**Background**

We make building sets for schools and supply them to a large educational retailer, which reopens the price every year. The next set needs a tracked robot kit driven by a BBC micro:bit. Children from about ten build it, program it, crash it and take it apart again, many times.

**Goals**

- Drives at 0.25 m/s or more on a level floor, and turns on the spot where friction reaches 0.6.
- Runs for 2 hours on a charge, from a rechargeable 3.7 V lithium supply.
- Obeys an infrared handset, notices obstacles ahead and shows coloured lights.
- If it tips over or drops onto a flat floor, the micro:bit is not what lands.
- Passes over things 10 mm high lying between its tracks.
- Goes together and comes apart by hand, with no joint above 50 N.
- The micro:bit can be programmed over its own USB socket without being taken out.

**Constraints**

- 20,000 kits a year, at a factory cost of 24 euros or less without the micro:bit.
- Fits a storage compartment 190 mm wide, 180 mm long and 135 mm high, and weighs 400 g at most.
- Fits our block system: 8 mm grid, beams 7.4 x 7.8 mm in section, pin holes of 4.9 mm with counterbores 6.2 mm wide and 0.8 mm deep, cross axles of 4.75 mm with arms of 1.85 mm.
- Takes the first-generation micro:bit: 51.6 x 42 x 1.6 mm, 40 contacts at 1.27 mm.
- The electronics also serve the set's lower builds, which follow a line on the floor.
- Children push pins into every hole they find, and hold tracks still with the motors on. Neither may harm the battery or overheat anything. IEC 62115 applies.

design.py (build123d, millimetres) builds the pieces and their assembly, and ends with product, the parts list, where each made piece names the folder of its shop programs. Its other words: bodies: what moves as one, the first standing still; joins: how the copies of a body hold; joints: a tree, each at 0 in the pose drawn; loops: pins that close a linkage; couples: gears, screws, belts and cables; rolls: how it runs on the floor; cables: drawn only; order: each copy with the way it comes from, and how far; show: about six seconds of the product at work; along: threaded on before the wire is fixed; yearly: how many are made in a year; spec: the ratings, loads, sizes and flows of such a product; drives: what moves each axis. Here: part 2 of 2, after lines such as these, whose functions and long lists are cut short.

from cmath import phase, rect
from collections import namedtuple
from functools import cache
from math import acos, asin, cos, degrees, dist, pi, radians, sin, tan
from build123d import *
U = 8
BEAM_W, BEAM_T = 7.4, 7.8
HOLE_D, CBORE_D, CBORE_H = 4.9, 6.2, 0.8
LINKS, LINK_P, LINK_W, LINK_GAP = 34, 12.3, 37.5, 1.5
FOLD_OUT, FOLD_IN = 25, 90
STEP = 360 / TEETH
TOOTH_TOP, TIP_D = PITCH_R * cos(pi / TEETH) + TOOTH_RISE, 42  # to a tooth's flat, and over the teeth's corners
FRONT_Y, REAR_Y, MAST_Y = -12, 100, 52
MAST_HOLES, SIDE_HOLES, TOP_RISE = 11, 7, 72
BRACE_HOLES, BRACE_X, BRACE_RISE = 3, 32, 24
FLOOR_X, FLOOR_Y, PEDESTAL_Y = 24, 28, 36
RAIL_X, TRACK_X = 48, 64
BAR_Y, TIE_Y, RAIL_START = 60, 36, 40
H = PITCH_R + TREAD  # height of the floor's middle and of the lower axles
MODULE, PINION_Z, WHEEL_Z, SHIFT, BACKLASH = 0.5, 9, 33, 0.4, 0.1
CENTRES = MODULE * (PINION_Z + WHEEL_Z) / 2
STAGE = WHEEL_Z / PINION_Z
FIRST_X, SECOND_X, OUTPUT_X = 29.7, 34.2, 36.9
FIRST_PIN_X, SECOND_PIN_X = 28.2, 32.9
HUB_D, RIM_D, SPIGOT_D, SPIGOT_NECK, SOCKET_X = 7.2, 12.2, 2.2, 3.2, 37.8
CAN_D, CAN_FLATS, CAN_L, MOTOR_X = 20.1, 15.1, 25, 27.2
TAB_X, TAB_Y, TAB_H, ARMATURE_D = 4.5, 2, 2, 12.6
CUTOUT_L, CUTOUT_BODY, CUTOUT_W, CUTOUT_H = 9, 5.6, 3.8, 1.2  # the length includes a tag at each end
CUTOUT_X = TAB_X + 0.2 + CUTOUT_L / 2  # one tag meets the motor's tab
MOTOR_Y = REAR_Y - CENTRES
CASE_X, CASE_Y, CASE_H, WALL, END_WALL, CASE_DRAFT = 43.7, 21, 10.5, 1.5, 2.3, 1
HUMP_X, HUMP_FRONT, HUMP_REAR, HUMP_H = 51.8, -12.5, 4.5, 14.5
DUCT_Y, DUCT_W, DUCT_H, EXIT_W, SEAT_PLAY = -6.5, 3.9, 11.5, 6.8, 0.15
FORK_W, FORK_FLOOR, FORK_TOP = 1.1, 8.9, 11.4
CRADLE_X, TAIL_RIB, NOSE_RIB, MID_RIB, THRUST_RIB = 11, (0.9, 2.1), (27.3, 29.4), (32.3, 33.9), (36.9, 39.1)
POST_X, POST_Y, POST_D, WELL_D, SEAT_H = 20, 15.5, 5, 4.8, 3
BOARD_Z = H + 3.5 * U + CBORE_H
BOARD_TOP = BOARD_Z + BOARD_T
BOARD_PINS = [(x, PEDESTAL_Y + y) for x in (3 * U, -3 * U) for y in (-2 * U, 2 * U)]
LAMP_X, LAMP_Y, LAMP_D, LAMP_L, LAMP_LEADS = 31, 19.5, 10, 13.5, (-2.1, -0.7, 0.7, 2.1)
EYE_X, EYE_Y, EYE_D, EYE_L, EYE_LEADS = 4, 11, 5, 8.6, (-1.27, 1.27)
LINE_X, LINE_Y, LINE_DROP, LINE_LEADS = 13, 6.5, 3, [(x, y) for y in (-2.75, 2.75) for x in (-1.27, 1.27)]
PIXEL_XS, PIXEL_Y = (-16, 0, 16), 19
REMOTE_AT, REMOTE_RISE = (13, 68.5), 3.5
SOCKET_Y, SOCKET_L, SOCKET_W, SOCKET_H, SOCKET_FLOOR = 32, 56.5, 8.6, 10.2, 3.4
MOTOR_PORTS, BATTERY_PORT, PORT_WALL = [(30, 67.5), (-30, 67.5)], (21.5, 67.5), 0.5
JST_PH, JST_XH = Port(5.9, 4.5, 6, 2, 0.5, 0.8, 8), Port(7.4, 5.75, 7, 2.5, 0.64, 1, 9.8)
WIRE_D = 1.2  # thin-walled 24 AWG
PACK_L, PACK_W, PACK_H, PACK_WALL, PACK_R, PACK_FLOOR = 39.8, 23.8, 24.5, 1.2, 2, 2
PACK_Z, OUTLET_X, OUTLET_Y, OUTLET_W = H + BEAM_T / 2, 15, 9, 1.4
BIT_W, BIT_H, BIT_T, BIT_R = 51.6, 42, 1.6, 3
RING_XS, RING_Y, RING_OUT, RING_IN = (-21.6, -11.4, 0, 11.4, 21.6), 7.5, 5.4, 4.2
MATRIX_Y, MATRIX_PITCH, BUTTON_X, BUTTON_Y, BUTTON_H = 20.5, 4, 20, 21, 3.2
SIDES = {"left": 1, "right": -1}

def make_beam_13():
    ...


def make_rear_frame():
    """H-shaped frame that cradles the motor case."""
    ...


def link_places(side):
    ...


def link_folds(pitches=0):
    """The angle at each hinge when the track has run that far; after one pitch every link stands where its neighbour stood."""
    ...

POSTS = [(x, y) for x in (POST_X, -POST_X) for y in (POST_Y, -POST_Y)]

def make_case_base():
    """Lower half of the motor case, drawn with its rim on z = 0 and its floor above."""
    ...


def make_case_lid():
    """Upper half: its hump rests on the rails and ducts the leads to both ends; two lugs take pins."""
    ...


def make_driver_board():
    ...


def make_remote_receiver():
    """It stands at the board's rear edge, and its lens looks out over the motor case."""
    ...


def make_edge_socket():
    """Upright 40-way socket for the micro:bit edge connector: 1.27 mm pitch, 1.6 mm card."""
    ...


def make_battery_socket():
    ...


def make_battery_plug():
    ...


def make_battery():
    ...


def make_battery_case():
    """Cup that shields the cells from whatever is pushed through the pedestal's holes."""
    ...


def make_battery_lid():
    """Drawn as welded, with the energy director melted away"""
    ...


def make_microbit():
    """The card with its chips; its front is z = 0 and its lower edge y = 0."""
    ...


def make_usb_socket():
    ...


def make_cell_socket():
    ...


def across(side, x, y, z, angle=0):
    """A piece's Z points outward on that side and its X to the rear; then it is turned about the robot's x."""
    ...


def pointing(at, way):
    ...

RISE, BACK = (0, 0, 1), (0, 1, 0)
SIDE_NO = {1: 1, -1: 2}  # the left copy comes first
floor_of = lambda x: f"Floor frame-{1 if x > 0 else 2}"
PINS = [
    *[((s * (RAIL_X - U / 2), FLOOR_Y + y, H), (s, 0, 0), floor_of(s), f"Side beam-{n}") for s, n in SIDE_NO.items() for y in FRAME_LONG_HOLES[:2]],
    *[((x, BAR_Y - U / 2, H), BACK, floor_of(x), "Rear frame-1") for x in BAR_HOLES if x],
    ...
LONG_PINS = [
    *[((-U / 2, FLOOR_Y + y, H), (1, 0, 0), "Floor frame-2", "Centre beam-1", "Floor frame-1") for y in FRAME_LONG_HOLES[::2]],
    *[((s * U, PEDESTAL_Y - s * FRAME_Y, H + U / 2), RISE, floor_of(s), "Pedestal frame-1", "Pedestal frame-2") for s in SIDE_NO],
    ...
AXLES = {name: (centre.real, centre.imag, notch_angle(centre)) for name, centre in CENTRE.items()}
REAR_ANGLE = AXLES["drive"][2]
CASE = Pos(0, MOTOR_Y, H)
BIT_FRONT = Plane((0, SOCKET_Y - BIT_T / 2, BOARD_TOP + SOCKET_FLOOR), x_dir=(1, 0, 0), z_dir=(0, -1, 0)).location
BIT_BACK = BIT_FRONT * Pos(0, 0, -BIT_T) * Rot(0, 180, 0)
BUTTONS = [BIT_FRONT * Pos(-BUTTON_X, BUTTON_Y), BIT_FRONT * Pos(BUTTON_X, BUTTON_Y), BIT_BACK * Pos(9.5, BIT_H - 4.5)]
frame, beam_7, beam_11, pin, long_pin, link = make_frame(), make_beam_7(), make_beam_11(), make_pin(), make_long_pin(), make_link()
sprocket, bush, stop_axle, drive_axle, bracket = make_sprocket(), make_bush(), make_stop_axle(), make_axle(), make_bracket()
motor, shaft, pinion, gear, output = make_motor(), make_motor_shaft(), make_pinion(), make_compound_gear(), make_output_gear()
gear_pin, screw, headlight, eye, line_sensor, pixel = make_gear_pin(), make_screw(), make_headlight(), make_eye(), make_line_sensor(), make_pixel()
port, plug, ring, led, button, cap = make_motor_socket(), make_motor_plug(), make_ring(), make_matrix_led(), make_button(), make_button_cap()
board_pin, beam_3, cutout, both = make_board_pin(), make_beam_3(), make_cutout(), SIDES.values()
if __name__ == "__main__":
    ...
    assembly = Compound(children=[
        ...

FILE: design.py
        *[across(s, RAIL_X, FRONT_Y + (SIDE_HOLES - 1) * U / 2, H) * beam_7 for s in both],  # Side beam
        Location((0, BAR_Y, H)) * make_rear_frame(),  # Rear frame-1
        Location((0, TIE_Y, H - U)) * beam_11,  # Front tie-1
        Location((0, BAR_Y, H - U)) * make_beam_13(),  # Rear tie-1
        *[Location((0, PEDESTAL_Y, H + k * U)) * frame for k in (1, 2, 3)],  # Pedestal frame
        *[Location((s * (RAIL_X - U), 0, 0)) * across(1, 0, MAST_Y - U, H + 2 * U) * bracket for s in both],  # Mast bracket
        *[across(s, BRACE_X, MAST_Y - U, H + BRACE_RISE) * beam_3 for s in both],  # Mast brace
        *[across(s, RAIL_X, MAST_Y, H + (MAST_HOLES + 1) * U / 2, 90) * beam_11 for s in both],  # Mast
        *[pointing(at, way) * pin for at, way, *_ in PINS],  # Pin
        *[pointing(at, way) * long_pin for at, way, *_ in LONG_PINS],  # Long pin
        *[Location((x, y, BOARD_Z - CBORE_H)) * board_pin for x, y in BOARD_PINS],  # Board pin
        *[across(s, RAIL_X - BEAM_T / 2, *AXLES[a]) * stop_axle for s in both for a in ("front", "top")],  # Stop axle
        *[across(s, SOCKET_X, *AXLES["drive"]) * drive_axle for s in both],  # Drive axle
        *[across(s, RAIL_X + U, *place) * bush for s in both for place in AXLES.values()],  # Bush
        *[across(s, TRACK_X, *place) * sprocket for s in both for place in AXLES.values()],  # Sprocket
        *[place * link for s in both for place in link_places(s)],  # Link
        CASE * Rot(0, 180, 0) * make_case_base(),  # Case base-1
        CASE * make_case_lid(),  # Case lid-1
        *[CASE * Location((x, y, -SEAT_H), (180, 0, 0)) * screw for x, y in POSTS],  # Case screw
        *[across(s, MOTOR_X, MOTOR_Y, H, 90 - 90 * s) * motor for s in both],  # Motor
        *[across(s, MOTOR_X, MOTOR_Y, H) * shaft for s in both],  # Motor shaft
        *[Location((s * CUTOUT_X, MOTOR_Y - TAB_Y, H + CAN_FLATS / 2)) * cutout for s in both],  # Thermal cutout
        *[across(s, FIRST_X - 0.1, MOTOR_Y, H, -REAR_ANGLE * STAGE**3) * pinion for s in both],  # Pinion
        *[across(s, FIRST_X, MOTOR_Y - CENTRES, H, REAR_ANGLE * STAGE**2) * gear for s in both],  # Compound gear
        *[across(s, SECOND_X, MOTOR_Y, H, -REAR_ANGLE * STAGE) * gear for s in both],  # Compound gear
        *[across(s, FIRST_PIN_X, MOTOR_Y - CENTRES, H) * gear_pin for s in both],  # Gear pin
        *[across(s, SECOND_PIN_X, MOTOR_Y, H) * gear_pin for s in both],  # Gear pin
        *[across(s, OUTPUT_X, *AXLES["drive"]) * output for s in both],  # Output gear
        Location((0, PEDESTAL_Y, PACK_Z + PACK_FLOOR)) * make_battery(),  # Battery-1
        Location((0, PEDESTAL_Y, PACK_Z + PACK_WALL)) * make_battery_case(),  # Battery case-1
        Location((0, PEDESTAL_Y, PACK_Z)) * make_battery_lid(),  # Battery lid-1
        Location((0, 0, BOARD_Z)) * make_driver_board(),  # Driver board-1
        *[Location((s * LAMP_X, LAMP_Y, BOARD_TOP)) * headlight for s in both],  # Headlight
        Location((EYE_X, EYE_Y, BOARD_TOP)) * eye,  # Obstacle emitter-1
        Location((-EYE_X, EYE_Y, BOARD_TOP)) * eye,  # Obstacle receiver-1
        *[Location((s * LINE_X, LINE_Y, BOARD_Z)) * line_sensor for s in both],  # Line sensor
        *[Location((x, PIXEL_Y, BOARD_TOP)) * pixel for x in PIXEL_XS],  # Pixel
        Location((*REMOTE_AT, BOARD_TOP)) * make_remote_receiver(),  # Remote receiver-1
        Location((0, SOCKET_Y, BOARD_TOP)) * make_edge_socket(),  # Edge socket-1
        *[Location((x, y, BOARD_TOP)) * port for x, y in MOTOR_PORTS],  # Motor socket
        *[Location((x, y, BOARD_TOP)) * plug for x, y in MOTOR_PORTS],  # Motor plug
        Location((*BATTERY_PORT, BOARD_TOP)) * make_battery_socket(),  # Battery socket-1
        Location((*BATTERY_PORT, BOARD_TOP)) * make_battery_plug(),  # Battery plug-1
        BIT_FRONT * make_microbit(),  # Microbit-1
        *[BIT_FRONT * Location((x, RING_Y, 0)) * ring for x in RING_XS],  # Microbit ring
        *[BIT_FRONT * Location((i * MATRIX_PITCH, MATRIX_Y + j * MATRIX_PITCH, 0)) * led for i in range(-2, 3) for j in range(-2, 3)],  # Microbit LED
        *[place * button for place in BUTTONS],  # Microbit button
        *[place * Location((0, 0, BUTTON_H)) * cap for place in BUTTONS],  # Microbit button cap
        BIT_BACK * Location((0, BIT_H + 1, 0)) * make_usb_socket(),  # Microbit USB socket-1
        BIT_BACK * Location((18.5, BIT_H - 3.5, 0)) * make_cell_socket(),  # Microbit battery socket-1
    ])


# ---------------------------------------------------------------- product
def copies(name, first, last=None):
    return [f"{name}-{k}" for k in range(first, (last or first) + 1)]


def put(names, way=None, travel=30):
    return {"put": names, "from": list(way), "travel": travel} if way else {"put": names}


def rolled_in(wheel, pinion_y, way):
    """A wheel that lies before (-1) or behind (1) its pinion swings into mesh about their pitch point."""
    return {"put": [wheel], "turn": {"at": [0, pinion_y + way * MODULE * PINION_Z / 2, H], "axis": [way, 0, 0], "angle": 25}, "path": [[0, way * 1.5, 1.5], [0, 0, 30]]}


def lead(terminals, heading, port, size, points, forks=()):
    """A red and a black wire from two terminals to a plug: one above the other in the forks, then side by side through points whose heights count from the floor's middle."""
    plug = Vector(*port, BOARD_TOP + size.mated)
    start, along, beside = (terminals[0] + terminals[1]) / 2, heading, (terminals[1] - terminals[0]).normalized()
    if forks:
        start, along, beside = forks[-1], (forks[-1] - forks[0]).normalized(), Vector(0, 0, 1)
    stations = [(at, along, beside) for at in forks]
    way = Spline(start, *[(x, y, H + z) for x, y, z in points], plug, tangents=(along, (0, 0, -1)), tangent_scalars=(1, 1))
    steps = round(way.length / 4)
    for k in range(1 if forks else 2, steps - 1):
        along = way % (k / steps)
        beside = (beside - along * beside.dot(along)).normalized()
        stations.append((way @ (k / steps), along, beside))
    return [{"d": WIRE_D, "finish": f"{colour} plastic", "through": [
        ["chassis", list(terminal), list(heading)],
        *[["chassis", list(at + beside * s * (WIRE_D + 0.05) / 2), list(along)] for at, along, beside in stations],
        ["chassis", list(plug + (s * size.pitch / 2, 0, 0)), [0, 0, -1]]]} for colour, s, terminal in zip(("red", "black"), (-1, 1), terminals)]


def motor_lead(side, port, *outside):
    """From the cut-out's free tag (red) and the motor's tab (black) through both forks of the base and out of the hump's end."""
    tabs = [Vector(side * (CUTOUT_X + CUTOUT_L / 2 - 0.5), MOTOR_Y - TAB_Y, H + CAN_FLATS / 2 + CUTOUT_H / 2 + 0.1 + WIRE_D / 2),
            Vector(side * TAB_X, MOTOR_Y + TAB_Y, H + CAN_FLATS / 2 + TAB_H)]
    forks = [Vector(side * x, MOTOR_Y + DUCT_Y, H + FORK_FLOOR + WIRE_D + 0.05) for x in (NOSE_RIB[0] - 4, *NOSE_RIB, CASE_X - END_WALL, CASE_X, RAIL_X)]
    return lead(tabs, (side, -0.4, 0.1), port, JST_PH, outside, forks)


LEFT_LEAD = motor_lead(1, MOTOR_PORTS[0], (HUMP_X, 83, 10), (55.3, 83, 14.5), (54, 83, 21), (50.5, 82, 28), (44, 77, 37), (38, 71.5, 44), (32.5, 68, 44))
RIGHT_LEAD = motor_lead(-1, MOTOR_PORTS[1], (-HUMP_X, 83, 10), (-56, 80.5, 14), (-55.5, 68, 26), (-55, 53, 33), (-50.5, 45.5, 34.5), (-43, 45.5, 33.5), (-39.5, 52, 37), (-37, 61, 43.5), (-32, 66.5, 43.5))
# The battery's lead leaves through its lid's notch and the floor's opening, and its spare length lies round the left tie pin
BATTERY_LEAD = lead([Vector(OUTLET_X, PEDESTAL_Y + OUTLET_Y + y, PACK_Z + PACK_FLOOR) for y in (0, WIRE_D + 0.05)], (0, 0, -1), BATTERY_PORT, JST_XH, [
    (OUTLET_X, 45.6, 2.5), (19, 45, -1.5), (27, 44, -1.5), (31.5, 44.5, 3.5), (32, 50, 8), (35.5, 56.5, 8), (42, 57.2, 7), (48, 56.5, 6.5), (52.5, 61, 6.3), (48, 65.5, 7), (40, 65.5, 11),
    (33, 70, 17), (28.5, 75, 26), (27, 76, 35), (25.5, 74, 42.5), (23, 69.8, 44.6)])

LIGHT_GREY, GREY, DARK_GREY, BLUE, BLACK = "#c9cacb plastic", "#9a9c9e plastic", "#4b4d53 plastic", "#1268c8 plastic", "#121214 plastic"
MICROBIT, MOTOR = "BBC micro:bit V1 controller 3.3 V 30 mA", "brushed DC motor 130, 3.7 V, 7400 rpm, stall 2.2 mN m at 1 A, with 100 nF capacitor, shaft ordered knurled and 4.8 mm proud of the can"
SOLDERED = [*copies("Headlight", 1, 2), "Obstacle emitter-1", "Obstacle receiver-1", *copies("Pixel", 1, 3), "Remote receiver-1", "Edge socket-1", *copies("Motor socket", 1, 2), "Battery socket-1"]
MICROBIT_PARTS = ["Microbit-1", *copies("Microbit ring", 1, 5), *copies("Microbit LED", 1, 25), *copies("Microbit button", 1, 3), *copies("Microbit button cap", 1, 3),
                  "Microbit USB socket-1", "Microbit battery socket-1"]

STROKE, POSES = 8, 6


def track_pose(pitches):
    """Both tracks, run forward by so many pitches."""
    pose = {"roll": radians(pitches * STEP) * TIP_D / 2}
    for name in SIDES:
        pose |= {f"{name} link {k}": fold - drawn for k, (fold, drawn) in enumerate(zip(link_folds(pitches), link_folds()), 1)}
        pose[f"{name} link 1"] = pitches * LINK_P
    return pose


def run(poses, seconds):
    return [{"move": track_pose(k / POSES), "seconds": seconds / len(poses), "steady": True} for k in poses]


ROLES = {"front": "idler 1", "top": "idler 2", "drive": "drive"}
bodies, joints, loops, couples, joins, gear_steps, wheel_steps, track_steps = {"chassis": []}, [], [], [], [], [], [], []
for name, s in SIDES.items():
    n = SIDE_NO[s]
    outward, inward = (s, 0, 0), (-s, 0, 0)
    wheels = {a: 3 * (n - 1) + k for k, a in enumerate(AXLES, 1)}
    shafts = {"front": f"Stop axle-{2 * n - 1}", "top": f"Stop axle-{2 * n}", "drive": f"Drive axle-{n}"}
    track = copies("Link", LINKS * (n - 1) + 1, LINKS * n)
    first, second, last, driver = f"Compound gear-{n}", f"Compound gear-{n + 2}", f"Output gear-{n}", f"Pinion-{n}"
    hinge = lambda what, x, y, z: {"name": f"{name} {what}", "type": "hinge", "on": "chassis", "moves": f"{name} {what}", "at": [s * x, y, z], "axis": [1, 0, 0]}
    for a, (y, z, _) in AXLES.items():
        body = bodies[f"{name} {ROLES[a]}"] = [shafts[a], f"Bush-{wheels[a]}", f"Sprocket-{wheels[a]}"] + [last] * (a == "drive")
        joints.append(hinge(ROLES[a], RAIL_X, y, z))
        joins += [[shafts[a], held, "snap" if held == last else "press"] for held in body[1:]]
        hub = [f"Bush-{wheels[a]}", f"Sprocket-{wheels[a]}"]
        if a == "drive":
            wheel_steps += [{"group": f"{name} drive wheel", "steps": [put([shafts[a]]), *[put([piece], inward) for piece in reversed(hub)]]}, put([f"@{name} drive wheel"], outward, 36)]
        else:
            wheel_steps += [put([shafts[a]], inward, 36), *[put([piece], outward) for piece in hub]]
    bodies |= {f"{name} second gear": [second], f"{name} first gear": [first], f"{name} rotor": [f"Motor shaft-{n}", driver]}
    joints += [hinge("second gear", SECOND_X, MOTOR_Y, H), hinge("first gear", FIRST_X, MOTOR_Y - CENTRES, H), hinge("rotor", MOTOR_X, MOTOR_Y, H)]
    couples += [{"follows": f"{name} second gear", "drive": f"{name} drive", "ratio": -STAGE, "between": [second, last]},
                {"follows": f"{name} first gear", "drive": f"{name} second gear", "ratio": -STAGE, "between": [first, second]},
                {"follows": f"{name} rotor", "drive": f"{name} first gear", "ratio": -STAGE, "between": [driver, first]}]
    # The track turns both idlers with the driven sprocket, tooth for tooth
    couples += [{"follows": f"{name} {ROLES[a]}", "drive": f"{name} drive", "ratio": 1, "between": [f"Sprocket-{wheels[a]}", f"Sprocket-{wheels['drive']}"]} for a in ("front", "top")]
    places, links = link_places(s), [f"{name} link {k}" for k in range(1, LINKS + 1)]
    for k, (link, place, fold) in enumerate(zip(links, places, link_folds())):
        bodies[link] = [track[k]]
        how = ({"type": "hinge", "on": links[k - 1], "axis": [1, 0, 0], "range": [-FOLD_OUT - fold, FOLD_IN - fold]} if k else
               {"type": "slide", "on": "chassis", "axis": list(BACK), "range": [0, STROKE * LINK_P]})
        joints.append({"name": link, "moves": link, "at": list(place.position), "limp": True, **how})
    loops.append({"between": [links[-1], links[0]], "at": list(places[0].position), "axis": [1, 0, 0]})
    # The pinion is pressed on the shaft's knurl, which is drawn plain
    joins += [[f"Motor shaft-{n}", driver, "press"], [f"Thermal cutout-{n}", f"Motor-{n}", "solder"], [f"Mast bracket-{n}", floor_of(s), "snap"]]
    # Into the open base go the motor, then each gear on its pin, then the output gear; each rolls down the pinion before it into its seats
    gear_steps += [{"group": f"{name} motor", "steps": [put([f"Motor-{n}", f"Motor shaft-{n}"]), put([f"Thermal cutout-{n}"], RISE, 10), put([driver], outward, 10)]}, put([f"@{name} motor"], RISE)]
    for what, wheel, gear_pin, pinion_y, way in (("first", first, f"Gear pin-{n}", MOTOR_Y, -1), ("second", second, f"Gear pin-{n + 2}", MOTOR_Y - CENTRES, 1)):
        gear_steps += [{"group": f"{name} {what} shaft", "steps": [put([wheel]), put([gear_pin], outward, 12)]}, rolled_in(f"@{name} {what} shaft", pinion_y, way)]
    gear_steps.append(rolled_in(last, MOTOR_Y, 1))
    # The links are snapped into a chain lying flat on the bench, hooks onto stubs. The chain is wound round the sprockets,
    # and its ends are snapped together once, over the front one, whose notch backs the knuckle
    track_steps.append({"put": track, "in_place": "wound"})
joins += [[f"Pin-{k}", piece, "snap"] for k, (_, _, *pieces) in enumerate(PINS, 1) for piece in pieces]
# A long pin's sprung middle grips lightly; its snapped ends trap the piece there, or the tie's inner pins do
joins += [[f"Long pin-{k}", piece, how] for k, (_, _, *pieces) in enumerate(LONG_PINS, 1) for piece, how in zip(pieces, ("snap", "press", "snap")) if piece]
joins += [[one, piece, "snap"] for one in copies("Board pin", 1, 4) for piece in ("Pedestal frame-3", "Driver board-1")]
joins += [["Battery lid-1", "Battery case-1", "weld"]]  # ultrasonic
joins += [[part, "Driver board-1", "solder"] for part in SOLDERED + copies("Line sensor", 1, 2)]
joins += [[f"Motor plug-{k}", f"Motor socket-{k}", "press"] for k in (1, 2)] + [["Battery plug-1", "Battery socket-1", "press"], ["Microbit-1", "Edge socket-1", "press"]]

product = {
    "name": "Triangular-track micro:bit robot",
    "yearly": 20000,
    "pieces": {
        "Floor frame": {"folder": "frame", "material": "ABS", "finish": LIGHT_GREY},
        "Pedestal frame": {"folder": "frame", "material": "ABS", "finish": GREY},
        "Rear frame": {"folder": "rear_frame", "material": "ABS", "finish": LIGHT_GREY},
        "Side beam": {"folder": "beam_7", "material": "ABS", "finish": LIGHT_GREY},
        "Centre beam": {"folder": "beam_7", "material": "ABS", "finish": BLUE},
        "Mast": {"folder": "beam_11", "material": "ABS", "finish": DARK_GREY},
        "Front tie": {"folder": "beam_11", "material": "ABS", "finish": BLUE},
        "Rear tie": {"folder": "beam_13", "material": "ABS", "finish": BLUE},
        "Mast bracket": {"folder": "bracket", "material": "ABS", "finish": LIGHT_GREY},
        "Mast brace": {"folder": "beam_3", "material": "ABS", "finish": LIGHT_GREY},
        "Pin": {"folder": "pin", "material": "acetal (POM)", "finish": BLACK},
        "Long pin": {"folder": "long_pin", "material": "acetal (POM)", "finish": BLUE},
        "Board pin": {"folder": "board_pin", "material": "acetal (POM)", "finish": BLACK},
        "Stop axle": {"folder": "stop_axle", "material": "acetal (POM)", "finish": GREY},
        "Drive axle": {"folder": "axle", "material": "acetal (POM)", "finish": GREY},
        "Bush": {"folder": "bush", "material": "ABS", "finish": LIGHT_GREY},
        "Sprocket": {"folder": "sprocket", "material": "ABS", "finish": BLACK},
        "Link": {"folder": "link", "material": "acetal (POM)", "finish": BLACK},
        "Case base": {"folder": "case_base", "material": "ABS", "finish": "#858584 plastic"},
        "Case lid": {"folder": "case_lid", "material": "ABS", "finish": "#858584 plastic"},
        "Battery case": {"folder": "battery_case", "material": "ABS V0", "finish": BLACK},
        "Battery lid": {"folder": "battery_lid", "material": "ABS V0", "finish": BLACK},
        "Pinion": {"folder": "pinion", "material": "acetal (POM)", "finish": "white plastic"},
        "Compound gear": {"folder": "compound_gear", "material": "acetal (POM)", "finish": "white plastic"},
        "Output gear": {"folder": "output_gear", "material": "acetal (POM)", "finish": "white plastic"},
        "Driver board": {"folder": "driver_board", "material": "FR4", "finish": "#17181d plastic"},
        "Case screw": {"bought": "TAPPING 2.2x9.5"},
        "Gear pin": {"bought": "ISO2338 1.5x10"},
        "Motor": {"bought": MOTOR, "material": "steel", "finish": "zinc steel", "grams": 13},
        "Motor shaft": {"bought": MOTOR, "material": "steel", "finish": "steel", "grams": 4},
        "Thermal cutout": {"bought": "resetting thermal cut-out 72 °C, 2 A, insulated flat body with two tags", "material": "plastic", "finish": BLACK, "grams": 0.1},
        "Battery": {"bought": "lithium polymer battery 3.7 V 1400 mAh, two 102035 cells in a padded sleeve, with protection circuit and thermistor", "material": "plastic", "finish": BLACK, "grams": 31},
        "Headlight": {"bought": "RGB LED 10 mm, 20 mA", "material": "epoxy", "finish": "clear", "grams": 1.2},
        "Obstacle emitter": {"bought": "infrared LED 5 mm, 940 nm, 20 mA", "material": "epoxy", "finish": "clear", "grams": 0.3},
        "Obstacle receiver": {"bought": "infrared phototransistor 5 mm", "material": "epoxy", "finish": BLACK, "grams": 0.3},
        "Line sensor": {"bought": "reflective infrared sensor TCRT5000", "material": "plastic", "finish": BLACK, "grams": 0.4},
        "Pixel": {"bought": "addressable LED WS2812B 5050", "material": "plastic", "finish": "white plastic", "grams": 0.1},
        "Remote receiver": {"bought": "infrared remote receiver TSOP38238, 38 kHz", "material": "epoxy", "finish": BLACK, "grams": 0.4},
        "Edge socket": {"bought": "micro:bit edge connector socket, 40-way, upright", "material": "PA6", "finish": "#1c1b2e plastic", "grams": 6},
        "Motor socket": {"bought": "JST PH socket B2B-PH-K, 2 A", "material": "PA6", "finish": "white plastic", "grams": 0.2},
        "Motor plug": {"bought": "JST PH plug PHR-2, 2 A", "material": "PA6", "finish": "white plastic", "grams": 0.2},
        "Battery socket": {"bought": "JST XH socket B2B-XH-A, 3 A", "material": "PA6", "finish": "white plastic", "grams": 0.3},
        "Battery plug": {"bought": "JST XH plug XHP-2, 3 A", "material": "PA6", "finish": "white plastic", "grams": 0.3},
        "Microbit": {"bought": MICROBIT, "material": "FR4", "finish": "#1c1c20 plastic", "grams": 6.8},
        "Microbit ring": {"bought": MICROBIT, "material": "copper", "finish": "gold", "grams": 0.02},
        "Microbit LED": {"bought": MICROBIT, "material": "epoxy", "finish": "#ff6a55 plastic", "grams": 0.01},
        "Microbit button": {"bought": MICROBIT, "material": "steel", "finish": "steel", "grams": 0.2},
        "Microbit button cap": {"bought": MICROBIT, "material": "plastic", "finish": BLACK, "grams": 0.02},
        "Microbit USB socket": {"bought": MICROBIT, "material": "steel", "finish": "steel", "grams": 0.3},
        "Microbit battery socket": {"bought": MICROBIT, "material": "PA6", "finish": "white plastic", "grams": 0.3},
    },
    "bodies": bodies,
    "joins": joins,
    "joints": joints,
    "loops": loops,
    "couples": couples,
    # Pack, fuses, switch and bridge, 0.9 ohm in all, leave a motor 3.6 V unloaded and 0.8 A stalled: 7200 rpm and 1.77 mN m, which 49.3 : 1 at 73 % turn into
    # 145 rpm and 0.064 N m. 123 mm of track a turn make 0.3 m/s; a skid turn asks about 0.017 N m of each side. Each motor's own resettable
    # fuse holds 0.35 A, the rated torque, and trips from 0.7 A: at 3.7 V a stall opens it in under a minute, and would take over three to soften the case.
    # A weaker stall may not trip it, and is left to the thermal cut-out on the motor's can
    "drives": [{"joint": f"{name} drive", "by": [f"Motor-{SIDE_NO[s]}", f"Motor shaft-{SIDE_NO[s]}"], "rated": 0.022, "peak": 0.064, "speed": 870, "brake": False} for name, s in SIDES.items()],
    "rolls": {"along": [0, -1, 0], "wheels": [["left idler 1", "Sprocket-1"], ["left drive", "Sprocket-3"], ["right idler 1", "Sprocket-4"], ["right drive", "Sprocket-6"]]},
    # Rails
    #   battery  3.7 V (3.0 to 4.2): pack, whose protection circuit reads its thermistor -> battery lead -> J1 -> 2 A resettable fuse
    #   motor    3.7 V, 1.6 A at stall: load switch Q10 and Q11, which a voltage detector opens near the end of a charge -> both H-bridges and servo headers
    #   lamp     3.7 V, 0.3 A: load switch Q12 -> PWM chip, headlights, pixels and regulator. The slide switch, the hard stop, opens both load switches
    #   logic    3.3 V, 0.1 A: AP2112K -> the sensors, and Schottky diode D11 -> edge socket -> the micro:bit, 3.15 V, which so feeds nothing back from its own USB lead
    #   charge   5 V, 0.3 A: micro USB socket -> MCP73831 -> fuse -> pack
    # Loads and inputs
    #   left motor: 0.35 A resettable fuse F2 -> bridge Q6 to Q9, 4 A, with dead time -> J2 -> left lead;  right motor: F3 -> Q2 to Q5 -> J3 -> right lead; the PCA9685 works both, and each red lead ends at the thermal cut-out on its motor's can
    #   headlights, obstacle emitter: PCA9685 outputs;  pixels: P16;  buzzer: P0;  all soldered to the board
    #   line sensors: P2 and P1;  obstacle receiver: P3;  remote receiver: P8;  all soldered to the board. There is no brake and no encoder
    "cables": [*LEFT_LEAD, *RIGHT_LEAD, *BATTERY_LEAD],
    # The motor leads are soldered on and pressed into their forks before the lid closes; the battery's plug is threaded through the floor before the pack goes in
    "order": [
        put(["Floor frame-2"]), put(copies("Long pin", 1, 2), (1, 0, 0)), put(["Centre beam-1"], (1, 0, 0)), put(["Floor frame-1"], (1, 0, 0)),
        put(copies("Pin", 1, 2), (1, 0, 0)), put(copies("Pin", 3, 4), (-1, 0, 0)), put(["Side beam-1"], (1, 0, 0)), put(["Side beam-2"], (-1, 0, 0)),
        put(copies("Pin", 5, 8), BACK), put(["Rear frame-1"], BACK),
        put(copies("Pin", 9, 10), (0, 0, -1)), put(["Front tie-1"], (0, 0, -1)),
        *[put([one], (0, 0, -1)) for one in copies("Long pin", 7, 10)], put(["Rear tie-1"], (0, 0, -1)),
        {"group": "motor module", "steps": [put(["Case base-1"]), *gear_steps, put(["Case lid-1"], RISE), put(copies("Case screw", 1, 4), (0, 0, -1))]},
        put(["@motor module"], RISE, 40),
        put(copies("Long pin", 3, 4), RISE), put(["Pedestal frame-1"], RISE), put(copies("Long pin", 5, 6), RISE), put(["Pedestal frame-2"], RISE), put(["Pedestal frame-3"], RISE),
        put(copies("Pin", 15, 16), (1, 0, 0)), put(copies("Pin", 17, 18), (-1, 0, 0)), put(["Mast brace-1"], (1, 0, 0)), put(["Mast brace-2"], (-1, 0, 0)),
        put(copies("Mast bracket", 1, 2), RISE, 40), put([*copies("Pin", 11, 12), "Long pin-11"], (1, 0, 0)), put([*copies("Pin", 13, 14), "Long pin-12"], (-1, 0, 0)),
        put(["Mast-1"], (1, 0, 0)), put(["Mast-2"], (-1, 0, 0)),
        *wheel_steps,
        {"group": "battery", "steps": [put(["Battery lid-1"]), put(["Battery-1"], RISE), put(["Battery case-1"], RISE)]},
        put(["@battery"], RISE, 40), put(copies("Board pin", 1, 4), RISE),
        {"group": "board", "steps": [put(["Driver board-1"]), put(SOLDERED, RISE, 15), put(copies("Line sensor", 1, 2), (0, 0, -1), 15)]},
        put(["@board"], RISE, 90), put([*copies("Motor plug", 1, 2), "Battery plug-1"], RISE, 15),
        *track_steps,
        put(MICROBIT_PARTS, RISE, 60),
    ],
    "show": [*run(range(1, STROKE * POSES + 1), 2.6), {"light": True, "seconds": 0.8}, *run(range(STROKE * POSES)[::-1], 2.6)],
    "spec": {"grams": 330, "volts": 3.7, "run_hours": 2},
}
